We're building a trackless transfer cart for workshops that move press dies, tooling and big castings between bays. They don't want rails in the floor or a cable trailing behind. It has to carry 50 t. Dies stand on four feet at least 200 mm across, so a quarter of the load can land on one foot, anywhere on the deck. Crane drivers set the load's centre within 100 mm of the middle each way. One person walks beside it and drives by radio, or by a plug-in pendant when the radio is down. Other people will be about, so it must see them at both ends and along both sides.

The deck should be flat, at least 2.5 by 4.5 m and no higher than 900 mm. Over everything, stay within 6.2 m long and 3.3 m wide. It must turn inside a 10 m circle, do at least 10 m/min loaded and manage 2% slopes. Floors are indoor concrete, broadly level, and must not be scarred. Our charging plan allows 10 kW of drive power for 2.5 hours between charges. Our charger gives 72 V at 50 A and puts 24 V on two pilot contacts once plugged in. Electrics to EN 1175, battery venting to EN 62485-3. Customers unload the cart by crane, so keep it under 12 t empty. If it dies with a load on, they must be able to tow it clear without anyone going underneath.

We're a start-up and need the first carts working at pilot customers soon, then about 30 a year. Parts and labour should stay below 60,000 euro a cart. I'd rather spend on things we can buy and replace than on tooling. How it's made, and by whom, is up to you.

The designer's answer:

**What 50 t does to the floor and the wheels**

With about 11 t of cart, the gross mass is 61 t. Shared by four wheel stations, that is 61,000 × 9.81 / 4 = 150 kN each. Steel wheels would carry it easily but scar the concrete, so the treads are solid urethane, which I load to at most 0.7 N/mm² on diameter times width.

A 600 mm wheel fits under an 800 mm deck. At 450 mm wide, a drive wheel may carry 189 kN. Two 210 mm wheels at each steered station may carry 176 kN. A load centre 100 mm off both ways raises the worst steered station to about 173 kN, so its wheels have little to spare.

**Turning without rails**

Two fixed drive wheels sit at one end and two steered stations at the other, 2850 mm away. The cart turns about the middle of its drive axle, and its farthest bumper corner sweeps a radius of 4.47 m.

Free-swinging casters are the cheap alternative. I estimate that swinging a loaded station at rest takes 6.9 kN m on a floor of friction 0.8. With 100 mm of trail that means a 69 kN push, while both drive wheels together give 2 × 6.4 / 0.3 = 43 kN. The casters therefore get motors. Driving and steering all four stations would also work, but it doubles the drives and controllers against a fixed price.

Each caster has two wheels that turn singly, so they roll round the swivel axis instead of scrubbing one wide tread. A 1 kW servo gear motor works through an idler on the slewing ring: 6.4 × 200 × 94/17 × 0.85 = 6.0 kN m rated and 10.5 peak.

**Drive torque, and where the motors fit**

Rolling drag of 2% is 12.0 kN, or 1.8 kN m a wheel. A 2% slope doubles that to 3.6. A 5 kW motor gives 32 N m, and through 235:1 at 85% that is 6.4 kN m, with 9.6 at peak. The bought reducer is rated at 8 and 12. Turning on the spot is harder: I estimate 8.0 kN m a wheel at friction 0.8 and 9.7 on very rough concrete, just over the motors' peak.

From coupling to centre line there are 485 mm. Motor, brake and encoder alone are 435 mm long, so an in-line gearbox does not fit. Helical-bevel reducers let the motors lie lengthwise, side by side.

The wheel does not hang on the reducer's shaft. It runs on its own 42CrMo4 axle between two 22224 spherical roller bearings, and a gear coupling passes only torque. With an off-centre load's 172 kN taken as a point, the 130 mm wheel seat sees about 26 kN m, or 120 MPa before the keyway's notch; its fatigue strength with the notch has to be worked out before release.

**A frame that is deep only where it can be**

Two box beams of 16 mm S355 run the full length. A 50 t load on a line amidships gives each 245 / 2 × 1.425 = 175 kN m. A beam 200 mm deep throughout would reach about 250 MPa and sag some 7 mm. So the webs drop to 668 mm between the axles, where stress falls to about 42 MPa, and rise again over axles and casters. With a long die's feet near the deck's ends, the shallow parts take up to 123 × 1.225 = 150 kN m, or about 210 MPa. The deep part also walls in the battery.

Cross members and side girders are stock channel; the bolsters beside the wheels are box section. The wheel stations are bolted up rigidly. Rockers or hydraulic levelling would follow an uneven floor better, but cost more pivots and machining.

**A deck that opens and still takes a die's foot**

Motors and battery need hatches, and a foot puts 123 kN on them. The trade asks 1.5 against yield, which leaves 345 / 1.5 = 230 MPa, or 223 in ribs over 40 mm thick. The motor hatch spans 720 mm on 60 × 65 mm ribs; the conduit below leaves no room for deeper ones. With a foot centred on one rib, that rib takes about 84 kN, and 13.0 kN m on 82 cm³ gives 160 MPa. Ribs 25 mm thick would reach 330. The battery hatch has 40 × 100 mm ribs. If one takes the whole foot, 19.0 kN m on 125 cm³ gives 152 MPa in the middle, and it is about 200 beside the battery plug's opening, where half the plate is missing. At 20 mm these would be 280 and over 300.

The fixed ribs between the beams over the axles have the motor hatch's section but stand 210 mm apart, so a foot on one gives 14.7 kN m on 76 cm³, or 193 MPa. A 20 × 120 mm rib over each drive wheel, with 17.8 kN m on 97 cm³ or 184 MPa, and two ribs between the beams behind the casters divide what would be bare plate of 520 × 680 and 326 × 720 mm. No panel is then more than 326 mm across. Even hinged at its edges, 16 mm plate of that width gives way only at about 2π × 22.7 / (1 − 200 / 489) = 241 kN, nearly twice a foot's load. The gas slots take away half the plate, so they lie between two ribs 86 mm apart, where a foot's 3.07 N/mm² gives 3.07 × 86² / 8 / 21.3 = 133 MPa.

The caster covers bridge a 330 mm hole, and 15.5 kN m on 42.7 cm³ for each metre of width gives 363 MPa. The access covers lie loose across up to 170 mm and reach about 270. Both are too much for S355, so these covers are 42CrMo4 plate, bought quenched and tempered to at least 650 MPa yield and cut by water jet. That allows 650 / 1.5 = 433 MPa.

**Energy and charging**

Thirty-six lead-acid cells of 440 Ah give 72 V and 32 kWh. Lithium would be lighter, but 900 kg of cells hardly matters beside 50 t, and lead-acid suits the price and easy replacement. Sixteen deck slots, 258 cm² in all, let the charging gas out. A two-pole contactor keeps the charging socket dead until the charger's pilot contacts feed its coil.

**People around the cart**

Two bought safety scanners hang in diagonal corners. Each covers one end and one side, 68 mm above the floor, with a steel shoe round its head. Four stop buttons sit at the corners. A key selector chooses radio or pendant.

**Processes for thirty a year**

Nothing here repays press tools. Plate is laser-cut or flame-cut, sections are sawn, and the frame is MAG welded. The frame is stress-relieved, then the seats for bearings, reducers and slewing rings are milled in one set-up. That needs a large machine, but it saves aligning each wheel station by hand. Wheel cores are sand-cast in steel, since 180 a year pay for simple patterns, and the treads are cured onto drafted rims. Reducers, motors, bearings, controllers and scanners are catalogue parts, which gets the first carts out sooner.

**Cables**

Battery leads run through a steel conduit to a cabinet at the drive end. Field cables are tied to rails behind the sills. No cable crosses a moving joint, because the steering motors stay on the frame.

**Assembly and service**

Wheel sets and gear motors go up from below. Each reducer is shimmed into line with its axle, bolted, then reamed and dowelled. Casters are built on the bench, lifted in from below and screwed from above, through the deck openings. The wired cabinet slides in on two rails, and the battery is lowered in as one pack. Hatches, round caster covers and screwed side covers give access later.

For a dead cart, two screws above the cabinet push the brake releases from outside. The casters are wound straight from behind the side covers. A tow bar then pins to two lugs at the rear and pulls about 12 kN on the level, plus the drag of the gears.

**Check against the brief**

- **Payload 50 t, centre within 100 mm:** to be tested. By calculation the worst caster carries 173 of 176 kN, but only if the floor lets all stations share.
- **A foot anywhere:** to be tested. By calculation the ribs reach at most about 200 MPa of the 223 to 230 allowed, the covers 363 of 433, and the plate between ribs carries 241 kN against a foot's 123. The side girders and cross members under a foot at the deck's edge have yet to be worked out. Until the test, feet stay off the covers, the gas slots and the deck's edges.
- **Deck:** met, 2.9 × 5.5 m of at least 2.5 × 4.5, and 800 mm high of at most 900.
- **Outside size:** met, 5.62 × 2.91 m over bumpers and screw heads, within 6.2 × 3.3.
- **Turning circle:** 8.95 m of 10 by geometry. Fully loaded at friction 0.8 it needs 8.0 kN m a wheel against 6.4 rated, so it leans on the 9.6 peak, and very rough concrete, at 9.7, would stall it: for such floors, which customers must tell us of, the motors need more peak torque. To be tested.
- **Speed:** met, 1500 / 235 × π × 0.6 = 12 m/min against 10.
- **2% slope:** met, 3.6 of 6.4 kN m.
- **10 kW for 2.5 hours:** the two motors give 10 kW. At 160 A the nominal capacity lasts 2.75 hours, but lead-acid rated over five hours gives about 85% at that rate, so 2.3 hours: a miss. Drawing more than 80% of the rated capacity also wears such cells out early, so they must grow to at least 160 × 2.5 / 0.8 = 500 Ah; whether tray and gas slots suffice has to be worked out, and the time is to be tested.
- **72 V charger:** met, 36 × 2 V = 72 V, with a 63 A socket for its 50 A and a 24 V coil on the pilot contacts.
- **Floor not scarred:** urethane treads; to be tested.
- **Mass under 12 t:** not shown. I estimate 11 t, and the larger cells add about 0.1; the parts' masses have to be summed, and the cart weighed. Four M30 threads through the deck take hoist rings for the crane.
- **Seeing people, EN 1175:** a miss. The scanners cover both ends and both sides, but that the cart drives only the way they guard, and turns slowly enough for them, rests on the control software. A fault there could run someone over, so a safety-rated monitor must check the direction and speed of both drive wheels against the guarded field and stop the drives if they do not match. Which unit does it, how it senses the wheels apart from the controllers and how it joins the stop circuit have to be worked out.
- **EN 62485-3:** not shown. The vent area needed has to be worked out from the charger's gassing current, still to be asked, then tested.
- **Towing:** provided for at the rear end only; to be tested.
- **60,000 euro:** not costed. Rigid stations, lead-acid cells, stock sections and catalogue drives serve it, but quotes, labour hours and the delivery times for the pilot carts have yet to be gathered.

The main trade-off is the rigid frame. I estimate that a 6 mm hollow can let a drive wheel of the empty cart spin, and that a 3 mm step under one caster wheel can load its tread to nearly twice its limit while it passes. Both stay open: customers must tell us how level their floors are, and the tread's maker what overload it bears; failing that, the stations need rockers or levelling.

The model that follows still lacks the motion monitor and the larger cells. No cart may leave before it has the monitor, nor without the larger cells unless the buyer agrees to a shorter run, which has yet to be asked.

design.py (build123d, millimetres) builds the pieces and their assembly, and ends with product, the parts list, where each made piece names the folder of its shop programs. Part 1 of 5:

FILE: design.py
"""Trackless transfer cart for 50 t: two fixed drive wheels, two steered twin-wheel casters, 72 V battery."""

import math

from build123d import *


# Body: x across the deck, y along it, the cabinet at the -y end
LENGTH, WIDTH, HEIGHT, CLEARANCE = 5500, 2900, 800, 80
PLATE, RIB_T, END_T, BRACKET_T, SHEET = 16, 12, 6, 5, 3
END_RETURN, END_R = 50, 15
UNDER = HEIGHT - PLATE
FRAME_L = LENGTH - 2 * END_T
SIDES = (-1, 1)
PAYLOAD_KG = 50000

# Threads, ISO 261 coarse, and their clearance holes, ISO 273
PITCH = {3: 0.5, 4: 0.7, 5: 0.8, 6: 1, 8: 1.25, 10: 1.5, 12: 1.75, 16: 2, 24: 3, 30: 3.5}
CLEAR = {3: 3.2, 4: 4.5, 5: 5.5, 6: 6.6, 8: 9, 10: 11, 12: 13.5, 16: 17.5, 24: 25}
RIVET_NUT = (11, 18)  # M8: hole and length
SINK_D = 27  # ISO 10642 M12
PANEL_HOLE = 22.5  # IEC 60947-5-1

# Fits
TIGHT, BEARING_TIGHT, SHRINK, PLAY = 0.03, 0.06, 0.09, 0.1  # m6 shaft ends; turning bearing rings; hubs shrunk on; pilots and sleeves

# Axes
TRACK, CASTER_TRACK, WHEELBASE = 1900, 1720, 2850
WHEEL_D, WHEEL_W, TREAD_T = 600, 450, 25
WHEEL_X, CASTER_X, AXLE_Y, AXLE_Z = TRACK / 2, CASTER_TRACK / 2, WHEELBASE / 2, WHEEL_D / 2
PIVOT_ANGLE = math.degrees(math.atan2(WHEELBASE, CASTER_X))  # of the casters, to turn about the middle of the drive axle

# End faces
OPENING_W, OPENING_FOOT_W, OPENING_STEP_Z, OPENING_TOP = 1020, 1060, 245, 560
GUARD_W, GUARD_H = 40, 15
LAMP_D, LAMP_H, LAMP_Z = 70, 20, 660
BUMPER_L, BUMPER_W, BUMPER_BASE, BUMPER_X, BUMPER_Z, BUMPER_PITCH = 300, 40, 8, 1290, 140, 200
BUMPER_OUT = LAMP_H + 40  # the rubber is used up before a wall meets the lamp
BUMPER_SLEEVE = (15, 1.5)  # flange of the sleeves under its screws
TOW_X, TOW_Y, TOW_Z, TOW_EYE, TOW_R, TOW_L, LUG_T = 372, 2680, 480, 40, 55, 220, 25
TOW_WINDOW, TOW_WINDOW_X = (200, 160), 350  # room for a shackle of 8.5 t

# Scanners: they hang head down in two diagonal corners, and each scans under one end and one side, 68 over the floor
SENSOR, SENSOR_HEAD, SENSOR_PITCH, SENSOR_SOCKET = (80, 80, 50), (70, 45), 60, 50
SENSOR_X, SENSOR_Y, SENSOR_Z = 1343, 2630, 146
SENSOR_PLATE, SENSOR_POST_GAP, SENSOR_POST_FOOT = (112, 10), 78, (-110, -10)  # the post stands in the blind quarter
SENSOR_POST_NECK = 220  # above it the post leaves room for a hand behind the stop button
LEVELLER, LEVEL_GAP = (10, 20, 26), 4  # thread, its length and the height of a levelling sleeve; its travel each way
SHOE_Z, SHOE_T, SHOE_R, SHOE_GAP, SHOE_PITCH, SHOE_THREAD, SHOE_SINK_D = 50, 10, 55, 3, 70, 24, 22.5  # ISO 10642 M10

# Sides
SKIRT_Y, SKIRT_Z = LENGTH / 2 - END_RETURN, 100
SEAM_Y, SEAM_GAP, COVER_SCREW_ZS = 800, 4, (170, 455, 740)
VENT_Z, VENT_EYE, VENT_RS, VENT_SLOT, VENT_BRIDGE = 330, 60, (80, 135), 30, 16
VENT_GUARD_D, GUARD_SLOT = 330, 8  # ISO 13857: fingertips only
LIFT_SLOT, LIFT_SLOT_Z, LIFT_EYE, LIFT_EYE_Z, LIFT_MARGIN = (250, 66), 548, 70, 690, 5
LIFT_PLATE = (440, 304, 25)
LIFT_PAD, LIFT_THREAD = 110, 30  # for swivel hoist rings of 6.3 t
STOP_WINDOW, STOP_Y, STOP_Z = (150, 115), 2575, 272
PENDANT_WINDOW, PENDANT_Y, PENDANT_Z = (220, 115), -2370, 565
CHARGE_WINDOW, CHARGE_Y, CHARGE_Z = (120, 120), 950, 330
STOP_PLATE, PENDANT_PLATE, CHARGE_PLATE = (250, 160), (320, 294), (260, 160)
PENDANT_SOCKET_Z, CHARGE_BORE, CHARGE_PITCH = 545, 62, 70
CHARGE_RECESS, CHARGE_R = 30, 6  # the flap of the socket lies 5 inside the cover

# Box beams
BEAM_X, BEAM_W, BEAM_DEPTH, FLANGE_W = 450, 180, 200, 210
BELLY_Z, BELLY_Y, HAUNCH_ANGLE, HAUNCH_R = 116, 840, 55, 50
BEAM_IN, BEAM_OUT, BEAM_ROOM = BEAM_X - BEAM_W / 2, BEAM_X + BEAM_W / 2, BEAM_W - 2 * PLATE
LEDGE_Z = UNDER - BEAM_DEPTH
HAUNCH_Y = BELLY_Y + (LEDGE_Z - BELLY_Z) / math.tan(math.radians(HAUNCH_ANGLE))
SNIPE, DRAIN_D, VENT_D = 20, 20, 8

# Cross members, girders, posts and rails
CHANNEL = (BEAM_DEPTH, 75, 9)
BOLSTER = (BEAM_DEPTH, 120, 14)
POST, SEAM_POST, RAIL = (40, 40, 4), (80, 40, 4), (50, 50, 4)
POST_X = WIDTH / 2 - SHEET - POST[1] / 2
TOE_X = POST_X - POST[1] / 2
GIRDER_X = TOE_X - CHANNEL[1]
OUTER_SPAN, CENTRE_SPAN = GIRDER_X - BEAM_OUT, 2 * BEAM_IN
WELL, BAY, DECK_RIB_H = 680, 326, 100
WHEEL_RIB = (120, 20)  # under the deck, over each drive wheel
BOLSTER_YS = [end * AXLE_Y + way * (WELL + BOLSTER[1]) / 2 for end in SIDES for way in SIDES]
BOLSTER_END = AXLE_Y + WELL / 2 + BOLSTER[1]
CROSS_PITCH = BAY + CHANNEL[1]
CROSS_BACKS = (BAY / 2, BAY / 2 + CROSS_PITCH, BOLSTER_END + BAY, BOLSTER_END + BAY + CROSS_PITCH)
SILL_TOP = SKIRT_Z + POST[0]
POST_YS = (POST[0] / 2 - SKIRT_Y, -1850, 0, 1850, SKIRT_Y - POST[0] / 2)
RAIL_X, RAIL_Z = 488, 285
RAIL_L, RAIL_BOLTS = 344, (55, 265)
RAIL_HOLE, RAIL_WASHER = 16, (10.5, 28, 4)  # 3 of play each way, under a hardened DIN 6340 M10 washer
HANGER_Z = CLEARANCE + RAIL[0]
HANGER_L = LEDGE_Z - PLATE - HANGER_Z
FRONT_SILL_L = TOE_X - OPENING_FOOT_W / 2 - 10
CORNER_ANGLE, CORNER_ANGLE_L = (35, 35, 4), SILL_TOP - CLEARANCE
TIE_FLAT, TIE_Z = (25, 5), 162
CROSS_TIE_L = TOE_X - TIE_FLAT[1] - RAIL_X + RAIL[0] / 2
BRIDGE = (90, 20, 30, 10)  # length, height, and the window of a tie bridge
CONDUIT, CONDUIT_Z, CONDUIT_Y, CONDUIT_L = (48.3, 3.2), 690, -945, 1400
CONDUIT_HOLE, WEB_CONDUIT_HOLE = 54, 51  # each conduit lies on the bottom of its holes, and is welded there
CHARGE_CONDUIT_X, CHARGE_CONDUIT_L = -330, 800
INLET_CONTACTOR, INLET_CONTACTOR_AT, CONTACTOR_PAD = (66, 90, 60), (850, 520), (120, 70, 10)

# Deck
HATCH, HATCH_GAP, HATCH_R, HATCH_Y = 880, 2, 12, -2210  # over the motors; the battery's is twice as long
HATCH_SCREWS, HATCH_EYES, HATCH_RIB, HATCH_RIB_PITCH, HATCH_RIBS = (820, 700), 500, (65, 60), 160, 4
BATTERY_SCREW_PITCH, BATTERY_RIB, BATTERY_RIB_PITCH = 790, (100, 40), 210
BATTERY_RIB_YS = (*range(-840, 421, BATTERY_RIB_PITCH), 567, 714, 840)  # the last two flank the gas slots
RIB_L, GAS_WAY, GAS_WAY_PITCH = CENTRE_SPAN - 4 * HATCH_GAP, (60, 25), 120
GAS_SLOT, GAS_SLOTS, GAS_SLOT_Y = (20, 85), 16, 777  # 258 cm2 at the top of the battery's well, past the end of its tray: EN 62485-3
ACCESS, FINGER_D = (260, BATTERY_RIB_PITCH), 30
PLUG_ACCESS_Y = sum(BATTERY_RIB_YS[:2]) / 2
MANHOLE_D, MANHOLE_PCD = 560, 500
LIFT_X, LIFT_Y = GIRDER_X - LIFT_PAD / 2, BOLSTER_END + LIFT_PAD / 2

# Wheels
RIM_R, RIM_T, WEB_T = WHEEL_D / 2 - TREAD_T, 34, 28
HUB_L, CASTER_W, CASTER_HUB_L = 230, 210, 160
DRIVE_CORE, CASTER_CORE = (WHEEL_W, 210, HUB_L), (CASTER_W, 240, CASTER_HUB_L)  # width of the rim, diameter and length of the hub
RIM_DRAFT, HUB_DRAFT, DISH_DRAFT, DISH_R = 1.2, 2, 1.5, 12
WHEEL_BORE, CASTER_CORE_D, WEB_PCD, LEAD_IN = 130, 156, 360, 1
WHEEL_KEY = (32, 18, 200, 11, 7.4)  # DIN 6885: width, height, length, depth in shaft and hub
COUPLING_KEY = (25, 14, 80, 9, 5.4)  # DIN 6885
MOTOR_KEY = (10, 8, 63, 5, 3.3)  # DIN 6885
SEAL = (140, 170)  # DIN 3760
TAB_T, TAB_W, TAB_SLOT = 2, 14, (16, 20, 60, 5.5)  # DIN 5406 washers, and the slot for their inner tab
CAP_T, CAP_SCREWS, CAP_THREAD, SEAL_W = 16, 6, 27, 12

# Drive wheel sets: stations are distances from the middle of the cart
DRIVE_BEARING = (120, 215, 58)  # 22224
DRIVE_NUT = (115, 150, 19, 5)  # KM23, and the height of the inner tab of its washer
HOUSING_XS, HOUSING_W, HOUSING_R, HOUSING_H = (650, 1250), 79, 145, 150
HOUSING_L, HOUSING_FOOT, HOUSING_BOLTS = 540, 45, (-238, -182, 182, 238)
DRIVE_CAP_D, DRIVE_CAP_PCD, DRIVE_SPIGOT, END_CAP_T, END_CAP_WALL = 280, 250, 7.5, 24, 8
GREASE_ESCAPE_D, GREASE_ESCAPE_R = 6, 92  # under the axle in each cap: spent grease leaves here and does not press on the seals
END_SPIGOT = HOUSING_W - DRIVE_SPIGOT - DRIVE_BEARING[2] - 2 * PLAY
BEARING_XS = (HOUSING_XS[0] - DRIVE_BEARING[2] / 2, HOUSING_XS[1] - HOUSING_W / 2 + DRIVE_SPIGOT)
AXLE_X, AXLE_L, SPACER_SEAT = 490, 812, 125
COUPLING_BORE, COUPLING_HUB, COUPLING_GAP, COUPLING_FLANGE, COUPLING_PCD = 90, 95, 5, 19, 210
COUPLING_BOLTS, FITTED_BOLT = 8, (16, 60, 17, 33)  # DIN 609: thread and length, diameter and length of the shank
SLEEVE_L = BEARING_XS[0] - AXLE_X - COUPLING_HUB
AXLE_SPACER_L = BEARING_XS[1] - WHEEL_X - HUB_L / 2
RELIEF_W, RELIEF_DEPTH = 5, 2
AXLE_THREAD_Z = BEARING_XS[1] + DRIVE_BEARING[2] - AXLE_X - RELIEF_W
SOLE, SOLE_STEP, CHEEK_GAP = (620, 130, 50), 10, 48
SOLE_Z = AXLE_Z + HOUSING_H - SOLE_STEP

# Gear motors
RATIO, EFFICIENCY, MOTOR_NM, MOTOR_RPM = 235, 0.85, 32, 1500
REDUCER_X, REDUCER_H, REDUCER_FOOT, REDUCER_W, REDUCER_BOSS = 180, 315, 35, 280, 170
REDUCER_FEET = ((0, -265), (0, 225))
REDUCER_BOLTS = [(x, y) for x in (-130, 130) for _, y in REDUCER_FEET]
REDUCER_DOWELS, DOWEL = [(x, REDUCER_FEET[1][1]) for x in (-90, 90)], (16, 70)  # through the rear foot, which is free from below
DOWEL_TIGHT = 0.02  # m6
INPUT_Y, INPUT_Z = -440, 52
SEAT_T, FOOT_SHIM = 40, (300, 70, 5)
FACING, FACING_L, FACING_W, FACING_R = 3, 670, 90, 11  # the facings end 10 short of the beams' flanges
MOTOR_FLANGE = (300, 265, 230, 16)  # IEC 60072 FF265: outside, bolt circle, spigot, thickness
MOTOR_SHAFT, MOTOR_D, MOTOR_L, MOTOR_GLAND = (38, 80), 216, 320, (165, 225)
BRAKE_D, BRAKE_L, BRAKE_PCD, BRAKE_SOCKET, BRAKE_KNOB = 190, 75, 168, (110, 50), 24
RELEASE_SCREW, RELEASE_GAP, RELEASE_LUG, RELEASE_H = (16, 300), 5, (60, 40), 22  # over the cabinet, to push the hand release
ENCODER_D, ENCODER_L, ENCODER_PCD, ENCODER_SOCKET = 58, 40, 74, (44, 22)

# Casters: two wheels that turn singly roll round the swivel axis, which stands between them
RING_D, RING_BORE, RING_RACE, RING_H, RING_STEP = 543, 357, 450, 70, 10  # JB/T 2300 011.25.450
RING_LANDS = (RING_RACE - 2, RING_RACE + 2)  # by which the inner and the outer ring are centred
RING_PCDS, RING_SCREWS, RING_PILOT, RING_CBORE = (393, 507), 20, 4, (26, 17)
SEAT_HOLE = 330
RING_Z = UNDER - SEAT_T + RING_PILOT - RING_H
CROWN_D, CROWN_T, CROWN_THREAD, CROWN_DRAIN_PCD = 570, 45, 26, 280
CROWN_Z = RING_Z + RING_PILOT - CROWN_T
CASTER_BEARING = (110, 170, 38)  # 32022 X
CUP_SEAT = CASTER_BEARING[1] - BEARING_TIGHT
CASTER_NUT = (100, 130, 18, 3.5)  # KM20, and the height of the inner tab of its washer
CUP_SPAN, CONE_SHOULDER, SHIM, TWIN_GAP, LEG_GAP = 54, 122, 2, 10, 7
END_PLAY, CUP_SQUEEZE = 0.1, 0.14  # of a wheel as built, and what pressing the cups in takes from it
CONE_SPAN = CUP_SPAN + CUP_SQUEEZE + END_PLAY
TWIN_X = (CASTER_W + TWIN_GAP) / 2
LEG_X = TWIN_X + CASTER_W / 2 + LEG_GAP
SPACER_L = 2 * (TWIN_X - CASTER_BEARING[2]) - CONE_SPAN
END_SPACER_L = LEG_X - TWIN_X - CONE_SPAN / 2 - CASTER_BEARING[2] - SHIM
LEG_T, LEG_W, LEG_BOSS_R, LEG_SHOULDER = 40, 220, 105, 115
PIN_HEAD, PIN_FLAT, PIN_THREAD_L, PIN_PLAY = (140, 20), 60, 32, 0.04
PIN_GRIP = 2 * (LEG_X + LEG_T)
KEEPER, KEEPER_PITCH = (140, 50), 90
KEEPER_Z = PIN_FLAT + KEEPER[1] / 2 + 0.3

# Steering: a gear motor in a corner of each caster's well turns the ring through an idler
MODULE, RING_TEETH, IDLER_TEETH, PINION_TEETH, BACKLASH, GEAR_W = 6, 94, 19, 17, 0.25, 55
IDLER_R, PINION_U = MODULE * (RING_TEETH + IDLER_TEETH) / 2, MODULE * (IDLER_TEETH + PINION_TEETH) / 2
STEER_ANGLE = 8.5 * 360 / RING_TEETH  # the line of centres runs through a gap of the ring
STEER_RATIO, STEER_NM, STEER_RPM = 200, 6.4, 1500
STEER_BOX, STEER_MOTOR, STEER_SPIGOT = (180, 215), (120, 250), (120, 20)
STEER_PCD, STEER_SCREWS, STEER_CBORE, STEER_THREAD = 152, 8, (20, 13), 24
STEER_MOUTH, STEER_SOCKETS = 80, {"power": (23, -435), "bus": (14, -395)}
STEER_T, PILLAR, PILLARS = 25, (50, 61), ((36, -110), (36, 110))
IDLER_BUSH, IDLER_SPIGOT = (50, 60, 75, 5), (25, 24)  # bore, outside, flange and its thickness; ends of the pin
SPIGOT_TIGHT = 0.05  # the pin's lower end in the steering plate, H7/u6
STEER_Z = UNDER - SEAT_T - PILLAR[1] - STEER_T

# Battery
CELL, COLUMNS, ROWS, POLE_PITCH, POLE_H = (158, 141, 400), 4, 9, 84, 20
PACK_W, PACK_L, PACKER_T, PACKER_H = COLUMNS * CELL[0], ROWS * CELL[1], 6, 380
TRAY_W, TRAY_L, TRAY_R, TRAY_LIP = PACK_W + 2 * PACKER_T, 1470, 6, 40
TRAY_Z = BELLY_Z + CHANNEL[1]
TRAY_END_Y = PACK_L / 2 + PACKER_T
TRAY_BOLTS, TRAY_EYE = (520, 1410), (40, 690, 330)
CELL_TOP = TRAY_Z + BRACKET_T + CELL[2]
CLAMP_BAR, CLAMP_SCREWS = (40, 12, 1360), (2 * CELL[0], 1330)
CLAMP_WASHER = (8.4, 24, 2)  # ISO 7093 M8
BUS_W, BUS_T = 25, 4
FUSE_AT, FUSE_PITCH, FUSE_H, TRAY_TIE = (110, 440), 210, 45, (-150, 430)
FUSE_STUDS = {"in": (65, 0), "main": (-65, 25), "charge": (-65, -25)}
TRAY_DRAIN_PITCH = (ROWS - 2) * CELL[1]
LID, LID_NOTCH, LID_POST_H, LID_POST_YS = (560, TRAY_L, 4), 35, 30, (-560, 0, 560)
SOCKET_BAR = (60, 8, TRAY_W + 2 * BRACKET_T)
SOCKET_Y, SOCKET_Z = -TRAY_L / 2 - SOCKET_BAR[1], CELL_TOP - SOCKET_BAR[0] / 2
SB175, SB175_SCREWS, SB175_X = (80, 54, 25), (6, 28.6), -20  # housing, thread and pitch of its screws, place
SB50, SB50_SCREWS, SB50_X = (48, 36, 16), (3, 19), -295

# Cabinet
DOOR, DOOR_Z, DOOR_Y = (900, 400), 317, -2740
DOOR_CONTROL_X, DOOR_SCREW_X, DOOR_SCREW_Z, BEZEL_D, DOOR_SCREW_D = 292, 292, 484, 45, 25
CABINET, CABINET_R = (896, 396, 296), 3
DOOR_FOOT_X, DOOR_FOOT_Z, DOOR_TAB = 395, 150, 32
DOOR_T, DOOR_STOP_D, GASKET_GAP, GASKET_T, GASKET_W = 5, 16, 4, 6, 14
KNOB_HUB, KNOB_GAP, KNOB_SEAL_T = 22, 2, 3
CABINET_FRONT = DOOR_Y + DOOR_T + GASKET_GAP + BRACKET_T
CABINET_BACK = CABINET_FRONT + CABINET[2]
CABINET_IN = CABINET[0] - 2 * SHEET
CABINET_TOP = DOOR_Z + CABINET[1] / 2
MOUTH, PANEL, PANEL_Z = (856, 330), (720, 320, 8), 304
PANEL_Y = CABINET_BACK - SHEET - PANEL[2]
PANEL_SCREWS, HOOK_X = (550, 296), 330
GLAND_X, GLAND_ZS = 402, {"steering": 385, "motor": 315, "brake": 255, "encoder": 212, "field": TIE_Z}
GLAND_DS = {"steering": 20, "motor": 32, "brake": 16, "encoder": 16, "field": 32, "plus": 20, "minus": 20, "lamp": 16}  # EN 62444
TOP_GLANDS = {"plus": (-55, -2572), "minus": (55, -2539), "lamp": (0, -2703)}
RUNNER, RUNNER_L, RUNNER_Y = (60, 60, 10), 260, -2714
RADIO, RADIO_Y, RADIO_Z, RADIO_PITCH = (120, 60, 44), -2666, 482, 80
TIE_BARS = ((-2575, 135), (-2625, 135), (-2675, 135), (RADIO_Y, 502))
STUD_H, FOOT_T = 85, 5  # height of the power terminals and of the feet over the mounting plate
CONTROLLER, CONTROLLER_X, CONTROLLER_Z, CONTROLLER_PITCH = (150, 200, 70), 275, 355, (132, 180)
CONTROLLER_STUDS = {"B-": 81, "B+": 39, "U": -3, "V": -40, "W": -77}
CONTROLLER_SOCKETS = (50, -110, 45)  # pitch, mouth and height of its two M12 sockets
PLUS_Z, MINUS_Z = CONTROLLER_Z + CONTROLLER_STUDS["B+"], CONTROLLER_Z + CONTROLLER_STUDS["B-"]
ISOLATOR_STUD_X, ISOLATOR_PITCH = 55, 84
CONTACTOR_AT, CONTACTOR_PITCH = (130, (DOOR_Z + PLUS_Z) / 2), 88
CONVERTER, CONVERTER_AT, CONVERTER_PITCH = (150, 100, 45), (112, 203), (136, 70)
CONVERTER_SOCKETS, COIL_TABS = (70, -34, 53), (-38, 25)
MIRROR_TABS = 42
STEER_FUSE, STEER_FUSE_AT, STEER_FUSE_PITCH = (70, 30, 25), (-2600, 400), 50
DIN_L, DIN_AT, DIN_PITCH, RELAY_X, HOLDER_XS = 105, (-138, 324), 88, -156, (-112, -132)  # EN 60715 TH35
BOARD, BOARD_AT, BOARD_LIFT = (200, 110, 1.6), (-90, 213), 10
BOARD_HOLES = [(x, y) for x in (-95, -32, 32, 95) for y in (-50, 50)]


def grid(pitch_x, pitch_y, centre=(0, 0)):
    """The corners of a hole pattern; a pitch of 0 leaves a pair."""
    return sorted({(centre[0] + i * pitch_x / 2, centre[1] + j * pitch_y / 2) for i in SIDES for j in SIDES})


def circle(pcd, count, start=0):
    """Even places on a bolt circle."""
    angles = [math.radians(start + 360 * i / count) for i in range(count)]
    return [(pcd / 2 * math.cos(a), pcd / 2 * math.sin(a)) for a in angles]


GEAR_SCREWS = [
    *(p for side in SIDES for p in grid(*CONTROLLER_PITCH, (side * CONTROLLER_X, CONTROLLER_Z))),
    *grid(0, ISOLATOR_PITCH, (0, DOOR_Z)),
    *grid(CONTACTOR_PITCH, 0, CONTACTOR_AT),
    *grid(*CONVERTER_PITCH, CONVERTER_AT),
    *grid(DIN_PITCH, 0, DIN_AT),
]
BOARD_POSTS = [(BOARD_AT[0] + x, BOARD_AT[1] + y) for x, y in BOARD_HOLES]


def outline(*corners, plane=Plane.XY):
    """A closed sketch through corners (x, y), or (x, y, radius) where they are rounded."""
    with BuildSketch(plane) as sketch:
        Polygon(*[corner[:2] for corner in corners], align=None)
        for x, y, radius in (corner for corner in corners if len(corner) == 3):
            fillet(sketch.vertices().sort_by_distance((x, y, 0))[0], radius)
    return sketch.sketch


def both_halves(*corners):
    """The corners of the right half of an outline, followed by those of the left."""
    return [*corners, *((-c[0], *c[1:]) for c in reversed(corners))]


def chamfered(corners):
    """A turned section in which each corner (r, z, size) is replaced by its chamfer."""
    points = []
    for before, corner, after in zip([corners[-1], *corners], corners, [*corners[1:], corners[0]]):
        if len(corner) == 2:
            points.append(corner)
            continue
        for other in (before, after):
            share = corner[2] / math.dist(corner[:2], other[:2])
            points.append(tuple(a + (b - a) * share for a, b in zip(corner[:2], other)))
    return points


def section(*corners):
    """Half of a turned piece, to be revolved about Z."""
    return outline(*chamfered(corners), plane=Plane.XZ)


def u_profile(width, height, t, r):
    """A sheet with both edges folded up, seen along Y."""
    x = width / 2
    return outline(*both_halves((x, 0, r + t), (x, height), (x - t, height), (x - t, t, r)), plane=Plane.XZ)


def tap_depth(d, thread):
    """How deep a blind thread is drilled."""
    return thread + 3 * PITCH[d]


def blind_thread(d, thread):
    """Blind tapped holes at the current places."""
    Hole(d / 2, thread)
    Hole((d - PITCH[d]) / 2, tap_depth(d, thread))


def boss(d, z0, z1, mode=Mode.ADD):
    """A round boss, or bore, from z0 to z1 at the current places."""
    with Locations((0, 0, (z0 + z1) / 2)):
        Cylinder(d / 2, abs(z1 - z0), mode=mode)


def block(x, y, z0, z1, mode=Mode.ADD):
    """A block, or pocket, from z0 to z1 at the current places."""
    with Locations((0, 0, (z0 + z1) / 2)):
        Box(x, y, abs(z1 - z0), mode=mode)


def hexagon(flats, z=0):
    with BuildSketch(Plane.XY.offset(z)) as sketch:
        RegularPolygon(flats / 2, 6, major_radius=False)
    return sketch.sketch


def key_seat(key, shaft_d, z):
    """The floor of a keyway on the +X side of a shaft."""
    with BuildSketch(Plane.YZ.offset(shaft_d / 2 - key[3])) as sketch:
        with Locations((0, z)):
            SlotOverall(key[2], key[0], rotation=90)
    return sketch.sketch


def hub_keyway(key, bore, z0, z1):
    """A keyway through a hub, on its +X side."""
    reach = bore / 2 + key[4]
    with Locations((reach / 2, 0)):
        block(reach, key[0], z0, z1, Mode.SUBTRACT)


def gear(teeth, z=0):
    """Involute teeth of 20 degrees with the root fillets that a hob leaves, one of them centred on +X."""
    pitch, pressure, nose = MODULE * teeth / 2, math.radians(20), 0.25 * MODULE
    base, tip, depth = pitch * math.cos(pressure), pitch + MODULE, 1.25 * MODULE - nose
    half, reach = (math.pi * MODULE / 2 - BACKLASH) / 2, depth / math.tan(pressure)

    def involute(r):
        roll = math.acos(base / r)
        return r, half / pitch + math.tan(pressure) - pressure - math.tan(roll) + roll

    def trochoid(run):
        out = 1 + nose / math.hypot(depth, run)
        x, y = pitch - depth * out, run * out
        return math.hypot(x, y), (half + depth * math.tan(pressure) + nose / math.cos(pressure) + run) / pitch - math.atan2(y, x)

    def point(tooth, side, r, angle):
        return Vector(r, 0).rotate(Axis.Z, 360 * tooth / teeth + side * math.degrees(angle))

    start = trochoid(reach)[0]
    flank = [involute(start + (tip - start) * (k / 5) ** 1.5) for k in range(6)]
    foot = [trochoid(reach * (k / 5) ** 1.5) for k in range(5)] + flank[:1]
    with BuildSketch(Plane.XY.offset(z)) as sketch:
        with BuildLine():
            edges = []
            for i in range(teeth):
                edges += [Edge.make_spline([point(i, side, *p) for p in curve]) for side in SIDES for curve in (foot, flank)]
                edges.append(Edge.make_three_point_arc(*(point(i, side, *flank[-1]) for side in (-1, 0, 1))))
                edges.append(Edge.make_three_point_arc(*(point(i + (1 - side) / 2, side, *foot[0]) for side in (1, 0, -1))))
            add(edges)
        make_face()
    return sketch.sketch


# Sawn stock lies along Z. Holes are (place, way in, diameter, depth).


def cross_holes(holes):
    for place, way, d, depth in holes:
        with Locations(Plane(place, z_dir=way)):
            boss(d, 0, depth, Mode.SUBTRACT)


def box_tube(size, length, holes=()):
    w, h, wall = size
    with BuildPart() as tube:
        with BuildSketch():
            RectangleRounded(w, h, 1.5 * wall)
            RectangleRounded(w - 2 * wall, h - 2 * wall, 0.5 * wall, mode=Mode.SUBTRACT)
        extrude(amount=length)
        cross_holes(holes)
    return tube.part


def channel(length, holes=()):
    w, h, wall = CHANNEL
    with BuildPart() as bar:
        extrude(outline(*both_halves((w / 2, 0), (w / 2, h), (w / 2 - wall, h), (w / 2 - wall, wall))), length)
        cross_holes(holes)
    return bar.part


def angle_bar(size, length, holes=()):
    w, h, wall = size
    with BuildPart() as bar:
        extrude(outline((0, 0), (w, 0), (w, wall), (wall, wall), (wall, h), (0, h)), length)
        cross_holes(holes)
    return bar.part


def flat_bar(w, h, length, holes=()):
    with BuildPart() as bar:
        block(w, h, 0, length)
        cross_holes(holes)
    return bar.part


def pipe(length):
    with BuildPart() as tube:
        boss(CONDUIT[0], 0, length)
        Hole(CONDUIT[0] / 2 - CONDUIT[1])
    return tube.part


def wall_holes(size, places, d):
    """Holes through the -Y wall of a box tube."""
    return [((x, -size[1] / 2, z), (0, 1, 0), d, size[2] + 6) for x, z in places]


BOLSTER_VENT = [((-BEAM_DEPTH / 2, 0, 100), (1, 0, 0), VENT_D, BOLSTER[2] + 6)]
CONDUIT_WAY = [((CONDUIT_Z + (CONDUIT_HOLE - CONDUIT[0]) / 2 - LEDGE_Z - BEAM_DEPTH / 2, -BOLSTER[1] / 2, BEAM_IN), (0, 1, 0), CONDUIT_HOLE, BOLSTER[1] + 20)]
BEARER_HOLES = [((0, 0, BEAM_IN + side * TRAY_BOLTS[0] / 2), (0, 1, 0), CLEAR[12], CHANNEL[2] + 10) for side in SIDES]
POST_HOLES = wall_holes(POST, [(0, z - SILL_TOP) for z in COVER_SCREW_ZS], RIVET_NUT[0])
SEAM_POST_HOLES = wall_holes(SEAM_POST, [(side * SEAM_POST[0] / 4, z - SILL_TOP) for side in SIDES for z in COVER_SCREW_ZS], RIVET_NUT[0])
HANGER_VENT = wall_holes(RAIL, [(0, 80)], VENT_D)
RAIL_HOLES = [((0, -RAIL[1] / 2, z), (0, 1, 0), RAIL_HOLE, RAIL[1] + 6) for z in RAIL_BOLTS]
RUNNER_HOLES = [((RAIL_X - CABINET[0] / 2, 0, z - FRAME_L / 2 - RUNNER_Y), (0, 1, 0), 10, RUNNER[2] + 9) for z in RAIL_BOLTS]
CLAMP_HOLES = [((0, -CLAMP_BAR[1] / 2, (CLAMP_BAR[2] + end * CLAMP_SCREWS[1]) / 2), (0, 1, 0), CLEAR[8], CLAMP_BAR[1] + 5) for end in SIDES]
LID_POST_HOLES = [((0, -CLAMP_BAR[1] / 2, CLAMP_BAR[2] / 2 + y), (0, 1, 0), 6, CLAMP_BAR[1] + 3) for y in LID_POST_YS]
SOCKET_BAR_HOLES = [
    ((across, -SOCKET_BAR[1] / 2, SOCKET_BAR[2] / 2 + x), (0, 1, 0), d, SOCKET_BAR[1] + 3)
    for d, points in ((SB175_SCREWS[0], grid(0, SB175_SCREWS[1], (SB175_X, 0))), (SB50_SCREWS[0], grid(SB50_SCREWS[1], 0, (SB50_X, 0))))
    for x, across in points
]
BUMPER_HOLES = [
    ((0, BUMPER_OUT, (BUMPER_L + end * BUMPER_PITCH) / 2), (0, -1, 0), d, depth)
    for end in SIDES
    for d, depth in ((16, BUMPER_OUT / 2), (CLEAR[8], BUMPER_OUT + 5))
]
BUMPER_OUTLINE = both_halves((BUMPER_W / 2, 0), (BUMPER_W / 2, BUMPER_OUT, 10))
BUMPER_HOLLOW = both_halves((9, BUMPER_BASE, 1), (9, BUMPER_OUT - 22, 6))


# Frame

BEAM_SOFFIT = [(BELLY_Y, BELLY_Z, HAUNCH_R), (HAUNCH_Y, LEDGE_Z, HAUNCH_R + PLATE), (FRAME_L / 2, LEDGE_Z)]


def make_beam_web():
    with BuildPart() as web:
        extrude(outline(*both_halves(*BEAM_SOFFIT, (FRAME_L / 2, UNDER))), PLATE)
    return web.part


def make_pierced_web():
    with BuildPart() as web:
        add(make_beam_web())
        with Locations((SEAM_Y, CHARGE_Z + (WEB_CONDUIT_HOLE - CONDUIT[0]) / 2)):
            Hole(WEB_CONDUIT_HOLE / 2)
    return web.part


BATTERY_SCREWS = [(side * HATCH_SCREWS[0] / 2, i * BATTERY_SCREW_PITCH) for side in SIDES for i in (-1, 0, 1)]
BATTERY_EYES = grid(0, 5 * BATTERY_RIB_PITCH)
TOP_FLANGE_HOLES = [(x - BEAM_X, y) for x, y in grid(*HATCH_SCREWS, (0, HATCH_Y)) + BATTERY_SCREWS if x > 0]


def make_top_flange():
    with BuildPart() as flange:
        block(BEAM_ROOM, FRAME_L, 0, PLATE)
        with Locations(*TOP_FLANGE_HOLES):
            Hole(12 / 2)
    return flange.part


def make_bottom_flange():
    shift = PLATE * math.tan(math.radians(HAUNCH_ANGLE / 2))
    underside = [(FRAME_L / 2, LEDGE_Z - PLATE), (HAUNCH_Y + shift, LEDGE_Z - PLATE, HAUNCH_R), (BELLY_Y + shift, BELLY_Z - PLATE, HAUNCH_R + PLATE)]
    with BuildPart() as flange:
        extrude(outline(*both_halves(*BEAM_SOFFIT, *underside), plane=Plane.XZ), FLANGE_W / 2, both=True)
        with Locations((0, 0, BELLY_Z)):
            Hole(DRAIN_D / 2)
    return flange.part


def diaphragm(depth):
    """A rib inside a box beam; its sniped corners clear the welds and vent the bays."""
    with BuildPart() as rib:
        with BuildSketch() as plate:
            Rectangle(BEAM_ROOM, depth, align=(Align.CENTER, Align.MAX))
            chamfer(plate.vertices(), SNIPE)
        extrude(amount=RIB_T)
    return rib.part


def make_beam_rib():
    return diaphragm(BEAM_DEPTH - PLATE)


def make_belly_rib():
    return diaphragm(UNDER - PLATE - BELLY_Z)


def make_drive_bolster():
    return box_tube(BOLSTER, CENTRE_SPAN, BOLSTER_VENT + CONDUIT_WAY)


def make_caster_bolster():
    return box_tube(BOLSTER, CENTRE_SPAN, BOLSTER_VENT)


def make_outer_bolster():
    return box_tube(BOLSTER, OUTER_SPAN, BOLSTER_VENT)


def make_cross_member():
    return channel(OUTER_SPAN)


def make_centre_member():
    return channel(CENTRE_SPAN)


def make_tray_bearer():
    return channel(CENTRE_SPAN, BEARER_HOLES)


def make_side_girder():
    return channel(FRAME_L)


def make_deck_rib():
    with BuildPart() as rib:
        Box(BAY, DECK_RIB_H, RIB_T, align=(Align.MIN, Align.MAX, Align.MIN))
    return rib.part


def make_wheel_rib():
    with BuildPart() as rib:
        Box(WELL, *WHEEL_RIB, align=(Align.CENTER, Align.MAX, Align.MIN))
    return rib.part


def make_notched_rib():
    toe, wall = CHANNEL[1] - CHANNEL[2], CHANNEL[2]
    with BuildPart() as rib:
        extrude(outline((0, -DECK_RIB_H), (toe + BAY, -DECK_RIB_H), (toe + BAY, 0), (toe, 0), (toe, -wall), (0, -wall)), RIB_T)
    return rib.part


def make_pedestal_cheek():
    foot = SOLE_Z + SOLE[2]
    with BuildPart() as cheek:
        extrude(outline(*both_halves((SOLE[0] / 2 - 15, 0), (WELL / 2, LEDGE_Z - foot), (WELL / 2, UNDER - foot))), PLATE)
    return cheek.part


def make_pedestal_sole():
    """The housing sits between two shoulders, which place it and stop it if its bolts let it slip."""
    with BuildPart() as sole:
        block(SOLE[0], SOLE[1], 0, SOLE[2])
        block(HOUSING_L + 3 * PLAY, SOLE[1], 0, SOLE_STEP, Mode.SUBTRACT)
        with Locations(*[(x, 0) for x in HOUSING_BOLTS]):
            Hole(24 / 2)
    return sole.part


SEAT_BOLTS = [(side * REDUCER_X + x, y) for side in SIDES for x, y in REDUCER_BOLTS]
SEAT_DOWELS = [(side * REDUCER_X + x, y) for side in SIDES for x, y in REDUCER_DOWELS]
SEAT_DRAINS = grid(630, 240, (0, -20))


def seat_outline():
    with BuildSketch() as sketch:
        Rectangle(CENTRE_SPAN, WELL)
        with Locations(*grid(2 * REDUCER_X, 0, (0, -20))):
            RectangleRounded(180, 340, 50, mode=Mode.SUBTRACT)  # room for the breathers
    return sketch.sketch


def make_reducer_seat():
    with BuildPart() as seat:
        extrude(seat_outline(), SEAT_T)
        with Locations(*SEAT_BOLTS):
            Hole(24 / 2)
        with Locations(*SEAT_DOWELS):
            Hole(DOWEL[0] / 2)
        with Locations(*SEAT_DRAINS):
            Hole(CLEAR[8] / 2)
        with BuildSketch(), Locations(*REDUCER_FEET):
            RectangleRounded(FACING_L, FACING_W, FACING_R)
        extrude(amount=FACING, mode=Mode.SUBTRACT)
    return seat.part


def make_reducer_shim():
    with BuildPart() as shim:
        with BuildSketch():
            RectangleRounded(*FOOT_SHIM[:2], 4)
        extrude(amount=FOOT_SHIM[2])
        with Locations(*grid(2 * REDUCER_BOLTS[-1][0], 0)):
            Hole(26 / 2)
        with Locations(*grid(2 * REDUCER_DOWELS[-1][0], 0)):
            Hole(DOWEL[0] / 2 + 3)
    return shim.part


def steering_holes(points):
    """Places of the steering plate in the caster seat, which has them for both sides of the cart."""
    return [tuple(Vector(IDLER_R + u, v).rotate(Axis.Z, side * STEER_ANGLE))[:2] for side in SIDES for u, v in points]


def make_caster_seat():
    with BuildPart() as seat:
        with Locations((BEAM_OUT + OUTER_SPAN / 2 - CASTER_X, 0)):
            block(OUTER_SPAN, WELL, 0, SEAT_T)
        Hole(SEAT_HOLE / 2)
        boss(RING_LANDS[0] + 3 * PLAY, 0, RING_PILOT, Mode.SUBTRACT)
        with Locations((0, 0, SEAT_T)), PolarLocations(RING_PCDS[0] / 2, RING_SCREWS):
            CounterBoreHole(CLEAR[16] / 2, RING_CBORE[0] / 2, RING_CBORE[1])
        with PolarLocations(MANHOLE_PCD / 2, 4, 45):
            Hole(12 / 2)
        with Locations(*steering_holes([(0, 0)])):
            Hole(IDLER_SPIGOT[0] / 2)
        with Locations(*steering_holes(PILLARS)):
            Hole(16 / 2)
    return seat.part


ACCESS_HOLE = [size + 2 * HATCH_GAP for size in ACCESS]
LIFT_HOLES = grid(0, 2 * LIFT_Y, (LIFT_X, 0))


def make_deck_plate():
    opening = ((HATCH_Y, HATCH), (0, 2 * HATCH))
    corner = END_R + END_T
    with BuildPart() as deck:
        with BuildSketch():
            add(outline((0, -LENGTH / 2), (WIDTH / 2, -LENGTH / 2, corner), (WIDTH / 2, LENGTH / 2, corner), (0, LENGTH / 2)))
            for y, length in opening:
                with Locations((0, y)):
                    RectangleRounded(HATCH, length, HATCH_R, mode=Mode.SUBTRACT)
            with Locations((CASTER_X, AXLE_Y)):
                Circle(MANHOLE_D / 2, mode=Mode.SUBTRACT)
            with Locations((REDUCER_X, -AXLE_Y)):
                RectangleRounded(*ACCESS_HOLE, HATCH_R, mode=Mode.SUBTRACT)
        extrude(amount=PLATE)
        with Locations(*LIFT_HOLES):
            Hole(LIFT_THREAD / 2)
    return deck.part


def make_lifting_pad():
    with BuildPart() as pad:
        block(LIFT_PAD, LIFT_PAD, 0, SEAT_T)
        Hole(LIFT_THREAD / 2)
    return pad.part


def make_hatch():
    with BuildPart() as hatch:
        with BuildSketch():
            RectangleRounded(HATCH - 2 * HATCH_GAP, HATCH - 2 * HATCH_GAP, HATCH_R - HATCH_GAP)
        extrude(amount=PLATE)
        with Locations((0, 0, PLATE)), GridLocations(*HATCH_SCREWS, 2, 2):
            CounterSinkHole(CLEAR[12] / 2, SINK_D / 2, counter_sink_angle=90)
        with Locations(*grid(HATCH_EYES, 0)):
            Hole(16 / 2)  # for lifting eyes
    return hatch.part


def make_battery_hatch():
    """One plate, so that no joint of the deck lies over the cells."""
    with BuildPart() as hatch:
        with BuildSketch():
            RectangleRounded(HATCH - 2 * HATCH_GAP, 2 * (HATCH - HATCH_GAP), HATCH_R - HATCH_GAP)
            with Locations((0, PLUG_ACCESS_Y)):
                RectangleRounded(*ACCESS_HOLE, HATCH_R, mode=Mode.SUBTRACT)
            with Locations((0, GAS_SLOT_Y)), GridLocations(2 * GAS_SLOT[0], 0, GAS_SLOTS, 1):
                SlotOverall(*GAS_SLOT[::-1], rotation=90, mode=Mode.SUBTRACT)
        extrude(amount=PLATE)
        with Locations((0, 0, PLATE)), Locations(*BATTERY_SCREWS):
            CounterSinkHole(CLEAR[12] / 2, SINK_D / 2, counter_sink_angle=90)
        with Locations(*BATTERY_EYES):
            Hole(16 / 2)  # for lifting eyes
    return hatch.part


def make_access_cover():
    """It lies flush on two ribs, over a reducer's filler or the battery plug, and is lifted by hand."""
    with BuildPart() as cover:
        with BuildSketch():
            RectangleRounded(*ACCESS, HATCH_R - HATCH_GAP)
        extrude(amount=PLATE)
        Hole(FINGER_D / 2)
    return cover.part


def rib_outline(height):
    return outline(*both_halves((RIB_L / 2 - 2 * SNIPE, -height), (RIB_L / 2, -2 * SNIPE), (RIB_L / 2, 0)))


def make_hatch_rib():
    with BuildPart() as rib:
        extrude(rib_outline(HATCH_RIB[0]), HATCH_RIB[1])
    return rib.part


def make_battery_rib():
    """Its scallops let the charging gas pass under the hatch to the slots."""
    width, depth = GAS_WAY
    with BuildPart() as rib:
        with BuildSketch():
            add(rib_outline(BATTERY_RIB[0]))
            with Locations(*grid(3 * GAS_WAY_PITCH, 0), *grid(GAS_WAY_PITCH, 0)):
                SlotOverall(width, 2 * depth, mode=Mode.SUBTRACT)
        extrude(amount=BATTERY_RIB[1])
    return rib.part


def make_well_rib():
    with BuildPart() as rib:
        Box(CENTRE_SPAN, *HATCH_RIB, align=(Align.CENTER, Align.MAX, Align.MIN))
    return rib.part


def make_caster_cover():
    with BuildPart() as cover:
        boss(MANHOLE_D - 2 * HATCH_GAP, 0, PLATE)
        with Locations((0, 0, PLATE)), PolarLocations(MANHOLE_PCD / 2, 4, 45):
            CounterSinkHole(CLEAR[12] / 2, SINK_D / 2, counter_sink_angle=90)
        Hole(16 / 2)  # for a lifting eye
    return cover.part


BUMPER_SCREWS = [p for side in SIDES for p in grid(BUMPER_PITCH, 0, (side * BUMPER_X, BUMPER_Z))]


def front_cutouts():
    top, foot, rail_in = OPENING_W / 2, OPENING_FOOT_W / 2, RAIL_X - RAIL[0] / 2
    low, high = RAIL_Z - RAIL[1] / 2, RAIL_Z + RAIL[1] / 2
    opening = both_halves(
        (foot, 0), (foot, OPENING_STEP_Z, 4), (top, low), (rail_in, low, 6), (rail_in, high, 6), (top, high),
        (top, OPENING_TOP, 4), (GUARD_W / 2, OPENING_TOP, 4), (GUARD_W / 2, OPENING_TOP - GUARD_H, 8),
    )
    with BuildSketch() as cutouts:
        add(outline(*opening))
        with Locations((0, LAMP_Z)):
            Circle(PANEL_HOLE / 2)
    return cutouts.sketch


def rear_cutouts():
    with BuildSketch() as cutouts:
        with Locations((0, LAMP_Z)):
            Circle(PANEL_HOLE / 2)
        with Locations(*grid(2 * TOW_WINDOW_X, 0, (0, TOW_Z))):
            RectangleRounded(*TOW_WINDOW, 20)
    return cutouts.sketch


def end_plate(cutouts):
    with BuildPart() as plate:
        with BuildSketch(Plane.XZ.offset(-UNDER)):
            add(Plane.XZ.to_local_coords(u_profile(WIDTH, END_RETURN, END_T, END_R)))
        extrude(amount=UNDER - CLEARANCE)
        extrude(cutouts, END_T, mode=Mode.SUBTRACT)
        with Locations(*BUMPER_SCREWS):
            Hole(6 / 2)
    return plate.part


def make_front_plate():
    return end_plate(front_cutouts())


def make_rear_plate():
    return end_plate(rear_cutouts())


def make_bumper():
    with BuildPart() as bumper:
        extrude(outline(*BUMPER_OUTLINE), BUMPER_L)
        extrude(outline(*BUMPER_HOLLOW), BUMPER_L, mode=Mode.SUBTRACT)
        cross_holes(BUMPER_HOLES)
    return bumper.part


def make_lifting_plate():
    x, height, t = LIFT_PLATE[0] / 2, *LIFT_PLATE[1:]
    with BuildPart() as plate:
        with BuildSketch():
            add(outline(*both_halves((x, -height, 60), (x, 0))))
            with Locations((0, LIFT_SLOT_Z - UNDER)):
                SlotOverall(*LIFT_SLOT, mode=Mode.SUBTRACT)
            with Locations((0, LIFT_EYE_Z - UNDER)):
                Circle(LIFT_EYE / 2, mode=Mode.SUBTRACT)
        extrude(amount=t)
    return plate.part


def make_tow_lug():
    """It hangs under the rear end of a beam, inside the end plate; its origin is in the eye."""
    r, top = TOW_R, LEDGE_Z - PLATE - TOW_Z
    with BuildPart() as lug:
        extrude(outline((r, -r, r - 5), (r, top), (-TOW_L, top), (-TOW_L, top - SNIPE), (-r / 2, -r, r)), LUG_T)
        Hole(TOW_EYE / 2)
    return lug.part


def make_post():
    return box_tube(POST, UNDER - SILL_TOP, POST_HOLES)


def make_seam_post():
    return box_tube(SEAM_POST, UNDER - SILL_TOP, SEAM_POST_HOLES)


def make_side_sill():
    return box_tube(POST, 2 * SKIRT_Y)


def make_front_sill():
    return box_tube(RAIL, FRONT_SILL_L)


def make_rear_sill():
    return box_tube(RAIL, 2 * TOE_X)


def make_corner_angle():
    """It covers the ends of two sills, leaves them a slit to breathe, and passes a knock on the bumper to the side sill."""
    return angle_bar(CORNER_ANGLE, CORNER_ANGLE_L)


def make_hanger():
    return box_tube(RAIL, HANGER_L, HANGER_VENT)

def make_cabinet_rail():
    return flat_bar(*RAIL[:2], RAIL_L, RAIL_HOLES)


def make_side_tie_rail():
    return flat_bar(*TIE_FLAT, 2 * SKIRT_Y)


def make_cross_tie_rail():
    return flat_bar(*TIE_FLAT, CROSS_TIE_L)


def make_tie_bridge():
    length, height, span, rise = BRIDGE
    with BuildPart() as bridge:
        extrude(outline(*both_halves((span / 2, rise, 3), (span / 2, 0), (length / 2, 0), (length / 2, height, 5))), END_T)
    return bridge.part


def make_main_conduit():
    return pipe(CONDUIT_L)


def make_charge_conduit():
    return pipe(CHARGE_CONDUIT_L)


def device_plate(size, bore, offset=0):
    """A plate that carries a button, switch or socket at its origin."""
    with BuildPart() as plate:
        with BuildSketch(), Locations((0, offset)):
            RectangleRounded(*size, 4)
        extrude(amount=BRACKET_T)
        Hole(bore / 2)
    return plate.part


def make_stop_plate():
    return device_plate(STOP_PLATE, PANEL_HOLE)


def make_pendant_plate():
    return device_plate(PENDANT_PLATE, PANEL_HOLE, UNDER - PENDANT_PLATE[1] / 2 - PENDANT_SOCKET_Z)


def make_charge_plate():
    """Its folded leg stands on a post, and sets the socket back behind the cover."""
    x, t, top = CHARGE_PLATE[0] / 2, BRACKET_T, BRACKET_T + CHARGE_RECESS
    with BuildPart() as plate:
        fold = outline((-x, 0), (x, 0, CHARGE_R + t), (x, top), (x - t, top), (x - t, t, CHARGE_R), (-x, t), plane=Plane.XZ)
        extrude(fold, CHARGE_PLATE[1] / 2, both=True)
        Hole(CHARGE_BORE / 2)
        with GridLocations(CHARGE_PITCH, CHARGE_PITCH, 2, 2):
            Hole(5 / 2)
    return plate.part


def make_contactor_pad():
    with BuildPart() as pad:
        with BuildSketch():
            RectangleRounded(*CONTACTOR_PAD[:2], 6)
        extrude(amount=CONTACTOR_PAD[2])
        with Locations(*grid(CONTACTOR_PITCH, 0)):
            Hole(5 / 2)
    return pad.part


# A scanner's mount: the origin is on the scanner's axis, X points to the cart's end and Y to its side

SENSOR_SCREWS = grid(SENSOR_PITCH, SENSOR_PITCH)
LEVELLERS = circle(math.hypot(SENSOR_PITCH, SENSOR_PITCH), 4)
SHOE_SCREWS = grid(SHOE_PITCH, 0, (sum(SENSOR_POST_FOOT) / 2, -SENSOR_POST_GAP - LUG_T / 2))


def make_sensor_plate():
    x, t = SENSOR_PLATE[0] / 2, SENSOR_PLATE[1]
    with BuildPart() as plate:
        extrude(outline(*both_halves((x, -SENSOR_POST_GAP), (x, x, 20))), t)
        with Locations(*LEVELLERS):
            Hole(LEVELLER[0] / 2)
    return plate.part


def make_sensor_post():
    """It passes a knock on the shoe to the end sill and the last cross member; Y is the height over the floor."""
    heel, toe = SENSOR_POST_FOOT
    sill, back = FRAME_L / 2 - RAIL[1] - SENSOR_Y, CROSS_BACKS[-1] - SENSOR_Y
    front = back + CHANNEL[1] - 10
    with BuildPart() as post:
        extrude(outline(
            (heel, SHOE_Z + SHOE_T), (toe, SHOE_Z + SHOE_T), (toe, CLEARANCE + 5, 12), (sill, CLEARANCE + 5), (sill, HANGER_Z - 5),
            (front, HANGER_Z + 10), (front, LEDGE_Z), (back, LEDGE_Z), (back, SENSOR_POST_NECK, 60), (heel, HANGER_Z),
        ), LUG_T)
        with Locations(*[Plane((x, SHOE_Z + SHOE_T, LUG_T / 2), z_dir=(0, 1, 0)) for x, _ in SHOE_SCREWS]):
            boss(10, 0, SHOE_THREAD, Mode.SUBTRACT)
            boss(10 - PITCH[10], 0, tap_depth(10, SHOE_THREAD), Mode.SUBTRACT)
    return post.part


def make_sensor_shoe():
    """It rings the scanner's head below the window, and reaches lower, so that what lies under the beam meets steel."""
    r, heel, edge = SHOE_R, SENSOR_POST_FOOT[0] - SHOE_T, -SENSOR_POST_GAP - LUG_T - SHOE_T
    with BuildPart() as shoe:
        extrude(outline((r, r, 50), (-r, r, 50), (heel, -r, 20), (heel, edge, 8), (0, edge, 30), (r, -r, 40)), SHOE_T)
        Hole(SENSOR_HEAD[0] / 2 + SHOE_GAP)
        with Locations(*[Plane((x, y, 0), z_dir=(0, 0, -1)) for x, y in SHOE_SCREWS]):
            CounterSinkHole(CLEAR[10] / 2, SHOE_SINK_D / 2, counter_sink_angle=90)
    return shoe.part


COVER_SCREW_YS = sorted([*POST_YS, *(end * SEAM_Y + way * SEAM_POST[0] / 4 for end in SIDES for way in SIDES)])


def side_cover(y0, y1, wheel=None, windows=()):
    """A cover between two seams; X runs along the cart and Y is the height over the floor."""
    with BuildPart() as cover:
        with BuildSketch():
            with Locations(((y0 + y1) / 2, (SKIRT_Z + UNDER - 1) / 2)):
                RectangleRounded(y1 - y0 - SEAM_GAP, UNDER - SKIRT_Z - 1, 3)
            with Locations(*[(y, z) for y in COVER_SCREW_YS if y0 < y < y1 for z in COVER_SCREW_ZS]):
                Circle(CLEAR[8] / 2, mode=Mode.SUBTRACT)
            for size, y, z in windows:
                with Locations((y, z)):
                    RectangleRounded(*size, 12, mode=Mode.SUBTRACT)
            if wheel:
                with Locations((wheel, LIFT_SLOT_Z)):
                    SlotOverall(*(size + 2 * LIFT_MARGIN for size in LIFT_SLOT), mode=Mode.SUBTRACT)
                with Locations((wheel, LIFT_EYE_Z)):
                    Circle(LIFT_EYE / 2 + LIFT_MARGIN, mode=Mode.SUBTRACT)
                with Locations((wheel, VENT_Z)):
                    add(wheel_vent(), mode=Mode.SUBTRACT)
        extrude(amount=SHEET)
    return cover.part


def wheel_vent():
    with BuildSketch() as vent:
        for radius in reversed(VENT_RS):
            Circle(radius + VENT_SLOT / 2)
            Circle(radius - VENT_SLOT / 2, mode=Mode.SUBTRACT)
        for angle in (45, -45):
            Rectangle(3 * VENT_RS[1], VENT_BRIDGE, angle, mode=Mode.SUBTRACT)
        fillet(vent.vertices(), 6)
        Circle(VENT_EYE / 2)
    return vent.sketch


def make_vent_guard():
    """It keeps fingers from the wheel behind a vent."""
    reach = VENT_RS[1] + VENT_SLOT / 2
    with BuildPart() as guard:
        with BuildSketch():
            Circle(VENT_GUARD_D / 2)
            for y in range(-16 * GUARD_SLOT, 17 * GUARD_SLOT, 2 * GUARD_SLOT):
                with Locations((0, y)):
                    SlotOverall(2 * round(math.sqrt(reach**2 - y**2)), GUARD_SLOT, mode=Mode.SUBTRACT)
        extrude(amount=SHEET)
    return guard.part


def make_front_cover():
    return side_cover(-SKIRT_Y, -SEAM_Y, -AXLE_Y, [(STOP_WINDOW, -STOP_Y, STOP_Z), (PENDANT_WINDOW, PENDANT_Y, PENDANT_Z)])


def make_middle_cover():
    return side_cover(-SEAM_Y, SEAM_Y)


def make_charge_cover():
    return side_cover(SEAM_Y, SKIRT_Y, AXLE_Y, [(STOP_WINDOW, STOP_Y, STOP_Z), (CHARGE_WINDOW, CHARGE_Y, CHARGE_Z)])


def make_rear_cover():
    return side_cover(SEAM_Y, SKIRT_Y, AXLE_Y, [(STOP_WINDOW, STOP_Y, STOP_Z)])


# Wheels


def crown_radius(width):
    """The rim is drafted both ways from its middle."""
    return RIM_R + width / 2 * math.tan(math.radians(RIM_DRAFT))


def wheel_section(core, bore, stock=0):
    """Hub, web and crowned rim; stock is left on both ends of the hub."""
    width, hub_d, hub_l = core
    dish, hub = (width - WEB_T) / 2, (hub_l - WEB_T) / 2
    slope = math.tan(math.radians(HUB_DRAFT))
    upper = [
        (RIM_R, width / 2),
        (RIM_R - RIM_T, width / 2, 4),
        (RIM_R - RIM_T - dish * math.tan(math.radians(DISH_DRAFT)), WEB_T / 2, DISH_R),
        (hub_d / 2 + hub * slope, WEB_T / 2, DISH_R),
        (hub_d / 2 - stock * slope, hub_l / 2 + stock),
        (bore / 2, hub_l / 2 + stock),
    ]
    lower = [(c[0], -c[1], *c[2:]) for c in reversed(upper)]
    return outline((crown_radius(width), 0), *upper, *lower, plane=Plane.XZ)


def mouth_edges(part, d):
    """The two outermost edges of a bore along Z."""
    edges = part.edges().filter_by(GeomType.CIRCLE).filter_by(lambda e: abs(e.radius - d / 2) < 0.001).group_by(Axis.Z)
    return edges[0] + edges[-1]


WEB_HOLES = circle(WEB_PCD, 6)  # for the bolts of the fixture


def make_drive_wheel():
    with BuildPart() as wheel:
        revolve(wheel_section(DRIVE_CORE, WHEEL_BORE), Axis.Z)
        chamfer(mouth_edges(wheel, WHEEL_BORE), LEAD_IN)
        hub_keyway(WHEEL_KEY, WHEEL_BORE, -HUB_L / 2, HUB_L / 2)
        with Locations(*WEB_HOLES):
            Hole(CLEAR[8] / 2)
    return wheel.part


def make_caster_wheel():
    with BuildPart() as wheel:
        revolve(wheel_section(CASTER_CORE, CASTER_CORE_D), Axis.Z)
        for way in SIDES:
            boss(CUP_SEAT, way * CUP_SPAN / 2, way * CASTER_HUB_L / 2, Mode.SUBTRACT)
        chamfer(mouth_edges(wheel, CUP_SEAT), LEAD_IN)
        with Locations(*WEB_HOLES):
            Hole(CLEAR[8] / 2)
    return wheel.part


def tread(width):
    side, r = width / 2, WHEEL_D / 2
    with BuildPart() as band:
        revolve(outline((RIM_R, -side), (r, -side, 10), (r, side, 10), (RIM_R, side), (crown_radius(width), 0), plane=Plane.XZ), Axis.Z)
    return band.part


def make_drive_tread():
    return tread(WHEEL_W)


def make_caster_tread():
    return tread(CASTER_W)


def tab_slot(nut, relief_z):
    """The slot in a thread for the washer that lies just past its relief."""
    return TAB_SLOT, nut[0], relief_z + RELIEF_W + (TAB_SLOT[2] - TAB_SLOT[0]) / 2


def threaded_end(d, z0, z1):
    """The section of a locknut's thread, from its relief to the end of the shaft."""
    r = d / 2
    return [(r - RELIEF_DEPTH, z0), (r - RELIEF_DEPTH, z0 + RELIEF_W), (r, z0 + RELIEF_W), (r, z1, 2), (0, z1)]


HUB_Z = WHEEL_X - HUB_L / 2 - AXLE_X
AXLE_SEATS = [  # diameter, from, to
    (COUPLING_BORE + TIGHT, 0, COUPLING_HUB),
    (DRIVE_BEARING[0] + BEARING_TIGHT, COUPLING_HUB, COUPLING_HUB + SLEEVE_L + DRIVE_BEARING[2]),
    (SEAL[0], COUPLING_HUB + SLEEVE_L + DRIVE_BEARING[2], HUB_Z),
    (WHEEL_BORE + SHRINK, HUB_Z, HUB_Z + HUB_L - 2),
    (SPACER_SEAT, HUB_Z + HUB_L - 2, HUB_Z + HUB_L + AXLE_SPACER_L - 2),
    (DRIVE_BEARING[0] + BEARING_TIGHT, HUB_Z + HUB_L + AXLE_SPACER_L - 2, AXLE_THREAD_Z),
]
AXLE_KEYS = ((COUPLING_KEY, COUPLING_BORE, COUPLING_HUB / 2), (WHEEL_KEY, WHEEL_BORE, WHEEL_X - AXLE_X), tab_slot(DRIVE_NUT, AXLE_THREAD_Z))
